**Product**

A passive heat sink for one single-phase solid state relay, sold with the two screws that hold the relay.

**Who needs it and why**

Panel builders switch heaters in ovens, kilns and moulding machines with these relays. The relay overheats unless its metal base is cooled.

**Duty**

- 20 A continuous. The relay loses up to 1.25 W per ampere, so 25 W.
- Still cabinet air at 40 °C.
- Relay base no hotter than 80 °C.
- No power supply of its own.

**Must fit**

- Relay base 57.3 x 44.5 mm, with two M4 screws 47.6 mm apart on its long centre line, tightened to 1.0 to 1.3 N m.
- A flat, upright 2 mm steel panel, with two M4 or M5 screws and plain washers. The installer drills by hand, so hole spacing may be 1 mm out either way.

**Limits**

- At most 140 mm wide, 80 mm tall and 55 mm deep from the panel, without the relay.
- The face that the relay sits on is at most 35 mm from the panel, so that relay and wiring stay clear of the door.
- At most 200 g with screws.
- Withstands a 100 N push from a screwdriver at either relay screw.

**Safety and service**

- The relay switches up to 380 V AC. Its live terminals need 5.5 mm of air to earthed metal.
- The installer can earth it without extra drilling.
- The relay can be changed from the front with a screwdriver, leaving the heat sink on the panel.

**Business**

- 50,000 a year.
- A cheap product: cost decides between designs that meet the limits.

# The design

## How much surface 25 W needs

The relay base may rise 40 K above the air. Grease under the relay takes about 0.1 K/W, or 2.5 K at 25 W. That leaves 37.5 K, so the heat sink may have at most 37.5 / 25 = 1.5 K/W.

For a dark surface in still air I assume 7 W/m²K overall. Alone, the heat sink would need 1 / (1.5 x 7) = 0.095 m², or 950 cm². I expect the steel panel to take about a quarter of the heat through the feet, which leaves about 710 cm² to find.

The other load cases are the 100 N screwdriver push and the pull of the relay screws on their threads.

## Where to put the relay

| Layout, at the brief's limits | Result |
| --- | --- |
| Flat plate, 140 x 80 mm, standing clear of the panel | 224 cm² on two faces. Even at 12 W/m²K it rises 25 / (0.0224 x 12) = 93 K. Fails. |
| Deck in front at 35 mm, all fins behind it | About 790 cm² with ten ribbed fins 28 mm deep on 125 x 80 mm. Works, but takes 100 cm² of panel, and gaps nearly five times as deep as wide are harder on the die. |
| Deck at about half height, fins on both sides | About 770 cm² on 125 x 68.5 mm, which is 86 cm² of panel. Chosen. |

The seat is 27.3 mm from the panel. Fins beside the relay use depth that the relay occupies anyway.

The relay's long side runs along the upright channels. Turned across them, its 57.3 mm base would displace the inner upper fin on each side, costing about 60 cm². Its screws would also come through into the narrow gaps between lower fins. Lengthwise, both screws lie on the centre line, above one wide channel.

## Fins that breathe and can be extruded

Air rises through channels 68.5 mm tall. For a 30 K rise the best gap is about 2.7 x height / Ra^¼ = 2.7 x 68.5 / 27.7 = 6.7 mm. A pitch of 7.7 mm leaves roughly 6 mm between ribbed fins.

- There are three upper fins a side and five lower fins a side, all 20.7 mm high. Four lower fins lie directly under the relay.
- Each fin tapers from 1.5 to 1.0 mm between its ribs. At 7 W/m²K such a fin is about 99% effective, so thicker metal gains almost nothing. Doubling the thickness would add about 75 g and break the mass limit.
- Ribs 0.15 mm high at 1.05 mm pitch add about 5% to the ribbed faces.
- The two outer walls run the full 48 mm and serve as both fins and legs.
- The lower fins stop 4.1 mm short of the panel, so only the feet touch it.

The section's outline is about 1,120 mm long, and 1,120 x 68.5 mm gives 770 cm². The relay and the soles cover 44 cm² and the sawn ends add 18 cm², leaving about 745 cm² in the air.

## A deck thick enough for heat and thread

The deck is 2.5 mm thick. Heat and thread settle that, and the screwdriver's push is checked after them.

**Heat.** Suppose half the 25 W travelled from each edge of the relay right out to the wall, 26 mm away. The drop would be 12.5 x 0.026 / (200 x 0.0025 x 0.0685) = 9.5 K. The real drop is lower, because fins take heat on the way.

**Thread.** M4 x 0.7 gets 2.5 / 0.7 = 3.6 turns. At 1.3 N m a dry screw pulls 1.3 / (0.2 x 0.004) = 1.6 kN. The thread shears at about π x 4 x 2.5 x 0.75 x 130 MPa = 3.1 kN. A 1.6 mm deck would hold only 2.0 kN, and thermal grease on the screw can raise the pull to about 2.2 kN.

**Push.** Taken as a beam 97 mm long between the walls, the deck sees 100 x 97 / 4 = 2,430 N mm. If only the half of its length nearest the screw carries this, less the hole, the stress is 77 MPa. The alloy yields at about 170 MPa.

## Feet for hand-drilled holes

Each foot is 1.6 mm thick and reaches 12.5 mm beyond its wall. It has an open slot 5.5 mm wide and 11 mm deep, for panel screws 112 mm apart. An M5 washer, 10 mm across, lies fully on the foot from about 111 to 114 mm spacing. The slots run sideways, so the body cannot drop off a loose screw.

A ring lug and a toothed washer under one panel screw are meant to bite through the finish and earth the body.

## What 50,000 a year asks of the shape

| Piece | Material | Process | What it asks |
| --- | --- | --- | --- |
| Body, 1 | Aluminium 6063-T6, black anodised | Extrude, saw, mill, drill and tap, tumble, anodise | One open, symmetric section; gaps under four times as deep as wide; 0.4 mm root radii |
| Relay screw, 2 | Steel, zinc plated, class 4.8 | Bought, M4 x 10 pan head, cross recess | A stock size |

Die casting would also suit the volume. Common casting alloys conduct about half as well, which doubles the drop across the deck, and their silicon makes black anodising uneven. Extrusion gives every fin and rib in one pass, and the die is cheap.

Slots and threads are cut in one set-up with the feet up. From the front, the cutter would have to reach down beside a 48 mm wall. The drill and tap enter through the lower middle channel, about 20 mm wide. Tumbling media of 15 mm can enter that channel and the open seat to reach the thread burrs, but cannot jam between the fins.

With a 10 mm screw, relay bases up to 7 mm thick still leave full thread in the deck. The tips end in the free channel.

## From box to panel

1. The maker gauges the threads after anodising and packs two screws with the body.
2. The installer cleans both faces, spreads a thin film of grease and sets the relay over the holes.
3. Both screws are started by hand, then tightened in turn.
4. The feet are bolted to the panel with the channels upright and the earth lug and toothed washer under one screw.
5. The relay is wired.

## Check against the brief

| Target | Verdict |
| --- | --- |
| Relay base at most 80 °C at 20 A, 40 °C air | To be tested. Estimated 1.5 K/W on the steel panel: 40 + 25 x (1.5 + 0.1) = 80 °C, right at the limit before the drop across the deck is added. That drop must be worked out, and the body needs more surface (see below). |
| No power supply | Met: no fan. |
| 140 x 80 x 55 mm | Met: 125 x 68.5 x 48 mm. |
| Seat within 35 mm of the panel | Met: 27.3 mm. |
| At most 200 g | Met: about 170 g with screws (902 mm² x 68.5 mm x 2.7 g/cm³ = 167 g for the body, less under 1 g for slots and holes, plus 2.6 g for the screws). |
| Relay base and screws | Met: flat seat 50.9 mm wide and 68.5 mm long; threads 47.6 mm apart. |
| 1.0 to 1.3 N m | Met by calculation with dry screws. |
| 100 N push | Met by calculation: 77 MPa. |
| Panel holes 1 mm out | Met for M4 and M5. |
| 5.5 mm of air to live terminals | To be tested on the chosen relay. Its case stands 3.5 mm from the nearest fin, so terminals must sit at least 2 mm inside the case edge. |
| Earthing | To be tested. No extra drilling: the installer's lug and toothed washer go under a panel screw. The bond through the anodising isn't shown; its resistance must be measured. |
| Relay change from the front | Met: once it is unwired, two screws free the relay and it lifts straight off. |
| Cheap at 50,000 a year | Not costed. One extrusion and two stock screws. Prices for this layout, the deck in front and a die casting have to be compared before release. |

The weak spots are still open:

- **Short thread.** A loose thread fit may strip at about 2.5 kN, close to the pull of a greased screw. Grease must be kept off the screws. Greased screws must also be tightened until the loosest threads strip; if that happens near 1.3 N m, the deck needs a thicker strip along the screw line.
- **No thermal margin.** At 25 W the seat reaches about 78 °C and the relay base 80 °C, with nothing in hand for the drop across the deck, a thinner panel or poor contact. The body must be lengthened: at 79 mm it would have about 15% more surface and weigh about 194 g with screws, within both limits.
- **The panel matters.** Without a metal panel, 16 A already brings the relay base to about its limit.

design.py (build123d, millimetres) builds the pieces and their assembly, and ends with product, the parts list, where each made piece names the folder of its shop programs. Its other words: order: each copy with the way it comes from, and how far; beside: lies by the product; yearly: how many are made in a year; spec: the ratings, loads, sizes and flows of such a product; tools: tool points with their payload.

FILE: design.py
"""W-type heat sink for one single-phase solid state relay, with its two relay screws."""
from math import atan, degrees

from build123d import *


WIDTH, LENGTH, HEIGHT = 125, 68.5, 48
SEAT_Z, DECK, FOOT = 27.3, 2.5, 1.6
CORNER_R = 0.4

# Outer wall and fins of one side; thicknesses are between the ribs
WALL_X, WALL_ROOT, WALL_TIP, WALL_RIBS = 49.3, 1.4, 1.3, 38
FIN_X, FIN_ROOT, FIN_TIP, FIN_RIBS = 11.2, 1.5, 1, 18
FIN_PITCH, FIN_H = 7.7, HEIGHT - SEAT_Z
LOWER_FINS, UPPER_FINS = 5, 3
RIB_PITCH, RIB_H, CROWN = 1.05, 0.15, 0.3

# Feet: an open slot for an M4 or M5 panel screw
# Earthed by the installer's lug and toothed washer under a panel screw
SLOT_W, SLOT_L = 5.5, 11
PANEL_PITCH = 112  # the installer's two panel screws

# Relay seat: single-phase SSR base 57.3 x 44.5, two M4 at 47.6
# Full thread right through the deck, with no countersink: tighten to 1.0 to 1.3 N m.
HOLE_PITCH = 47.6
THREAD_D, THREAD_PITCH = 4, 0.7

# Relay screw: small pan head M4 x 10 to the annex of JIS B 1111, cross recess H2
SCREW_L, TIP_CHAMFER = 10, 0.45
HEAD_D, HEAD_H, DOME_R, SHOULDER_R, RIM_R = 7, 2.6, 7, 1.2, 0.2
RECESS_D, RECESS_W, RECESS_DEPTH = 4.2, 0.9, 2.1
STANDING_AT, LYING_AT = (9.5, -55.5), (16.5, -60)


def fin_section(height, root, tip, ribs):
    """A tapered fin that stands on its root, ribbed on both faces from its round tip down."""
    top = height - CROWN
    taper = (root - tip) / 2 / top
    valleys = [(tip / 2 + taper * i * RIB_PITCH, top - i * RIB_PITCH) for i in range(ribs + 1)]
    with BuildSketch() as fin:
        with BuildLine():
            for upper, lower in zip(valleys, valleys[1:]):
                SagittaArc(upper, lower, RIB_H)
            Polyline(valleys[-1], (root / 2, 0), (0, 0))
            mirror(about=Plane.YZ)
            SagittaArc((-tip / 2, top), valleys[0], CROWN)
        make_face()
    return fin.sketch


def heat_sink_section():
    """The section that the extrusion die gives: deck, walls, feet and fins."""
    wall = fin_section(HEIGHT, WALL_ROOT, WALL_TIP, WALL_RIBS)
    fin = fin_section(FIN_H, FIN_ROOT, FIN_TIP, FIN_RIBS)
    fin_xs = [FIN_X + i * FIN_PITCH for i in range(LOWER_FINS)]
    under_z = SEAT_Z - DECK
    with BuildSketch() as section:
        with Locations((0, under_z)):
            Rectangle(WALL_X, DECK, align=Align.MIN)
        with Locations((WALL_X, 0)):
            add(wall)
            Rectangle(WIDTH / 2 - WALL_X, FOOT, align=Align.MIN)
        with Locations([(x, SEAT_Z) for x in fin_xs[-UPPER_FINS:]]):
            add(fin)
        with Locations([(x, under_z) for x in fin_xs]):
            add(fin, rotation=180)
        levels = (0, FOOT, under_z, SEAT_Z)
        fillet([v for v in section.vertices() if v.X > CORNER_R and round(v.Y, 3) in levels], CORNER_R)
        mirror(about=Plane.YZ)
    return section.sketch


def make_heat_sink():
    section = heat_sink_section()
    with BuildPart() as sink:
        extrude(Plane.XZ.offset(-LENGTH / 2) * section, LENGTH)
        with BuildSketch():
            with GridLocations(WIDTH, 0, 2, 1):
                SlotOverall(2 * SLOT_L, SLOT_W)
        extrude(amount=FOOT, mode=Mode.SUBTRACT)
        with Locations((0, 0, SEAT_Z)), GridLocations(0, HOLE_PITCH, 1, 2):
            Hole(THREAD_D / 2, DECK)
    return sink.part


def make_relay_screw():
    with BuildPart() as recess:
        with BuildSketch(Plane.XY.offset(HEAD_H)) as cross:
            Rectangle(RECESS_D, RECESS_W)
            Rectangle(RECESS_W, RECESS_D)
            chamfer(cross.vertices().sort_by_distance((0, 0, 0))[:4], RECESS_W / 2)
        extrude(amount=-RECESS_DEPTH)
        with Locations((0, 0, HEAD_H - RECESS_DEPTH / 2)):
            Cone(RECESS_W, RECESS_D / 2, RECESS_DEPTH, mode=Mode.INTERSECT)
    with BuildPart() as screw:
        Cylinder(HEAD_D / 2, HEAD_H, align=(Align.CENTER, Align.CENTER, Align.MIN))
        with Locations((0, 0, HEAD_H - DOME_R)):
            Sphere(DOME_R, mode=Mode.INTERSECT)
        fillet(screw.faces().filter_by(GeomType.CYLINDER).edges().sort_by(Axis.Z)[-1], SHOULDER_R)
        fillet(screw.edges().sort_by(Axis.Z)[0], RIM_R)
        Cylinder(THREAD_D / 2, SCREW_L, align=(Align.CENTER, Align.CENTER, Align.MAX))
        chamfer(screw.edges().sort_by(Axis.Z)[0], TIP_CHAMFER)
        add(recess.part, mode=Mode.SUBTRACT)
    return screw.part


def on_floor(piece, at, turn):
    """The place of a piece that is turned and then set down on the floor."""
    return Pos(*at, -(turn * piece).bounding_box().min.Z) * turn


if __name__ == "__main__":
    heat_sink, screw = make_heat_sink(), make_relay_screw()
    lean = degrees(atan((HEAD_D - THREAD_D) / 2 / (SCREW_L - TIP_CHAMFER + RIM_R)))
    assembly = Compound(children=[
        Location() * heat_sink,  # Heat sink-1
        on_floor(screw, STANDING_AT, Rot(X=180)) * screw,  # Relay screw-1
        on_floor(screw, LYING_AT, Rot(X=90 - lean)) * screw,  # Relay screw-2
    ])

product = {
    "name": "Heat sink for a single-phase solid state relay",
    "yearly": 50000,
    "pieces": {
        "Heat sink": {"folder": "heat_sink", "material": "aluminium 6063-T6", "finish": "black anodised"},
        "Relay screw": {"bought": f"pan head screw M{THREAD_D}x{SCREW_L}, JIS B 1111 annex, cross recess, class 4.8",
                        "material": "steel", "finish": "zinc steel", "grams": 1.3,
                        "threads": [{"male": True, "d": THREAD_D, "pitch": THREAD_PITCH,
                                     "from": [0, 0, 0], "to": [0, 0, -SCREW_L]}]},
    },
    "beside": ["Relay screw-1", "Relay screw-2"],
    "order": [
        {"put": ["Heat sink-1"]},
        {"put": ["Relay screw-1"], "from": [0, 0, 1], "travel": HEIGHT},
        {"put": ["Relay screw-2"], "from": [0, 0, 1], "travel": HEIGHT},
    ],
    "spec": {
        "mates": [["Heat sink-1", "sink SSR", [0, 0, SEAT_Z], [0, 0, 1]],
                  ["Heat sink-1", f"flat panel, two screws {PANEL_PITCH} apart", [0, 0, 0], [0, 0, -1]]],
        "swap": {"pull": [0, 0, 1], "grip": "Heat sink-1", "live": False, "tools": True},  # off the panel
        "volts": 380, "amps": 20, "hz": 50, "watts_lost": 25,  # the relay's steady load; the sink carries no current
        # Rated in still air, channels upright, feet bolted to a 2 mm steel panel: 1.5 K/W, seat 78 C of 80 allowed.
        "cooling": "AN", "ambient_c": 40, "mounting": "channels upright, on a 2 mm steel panel",
        "size": [WIDTH, LENGTH, HEIGHT],  # the body alone
        "grams": 170,  # with both screws
        "loads": [{"on": "Heat sink-1", "newtons": 100, "way": [0, 0, -1], "at": [0, 0, SEAT_Z]}],  # a screwdriver's push
    },
}
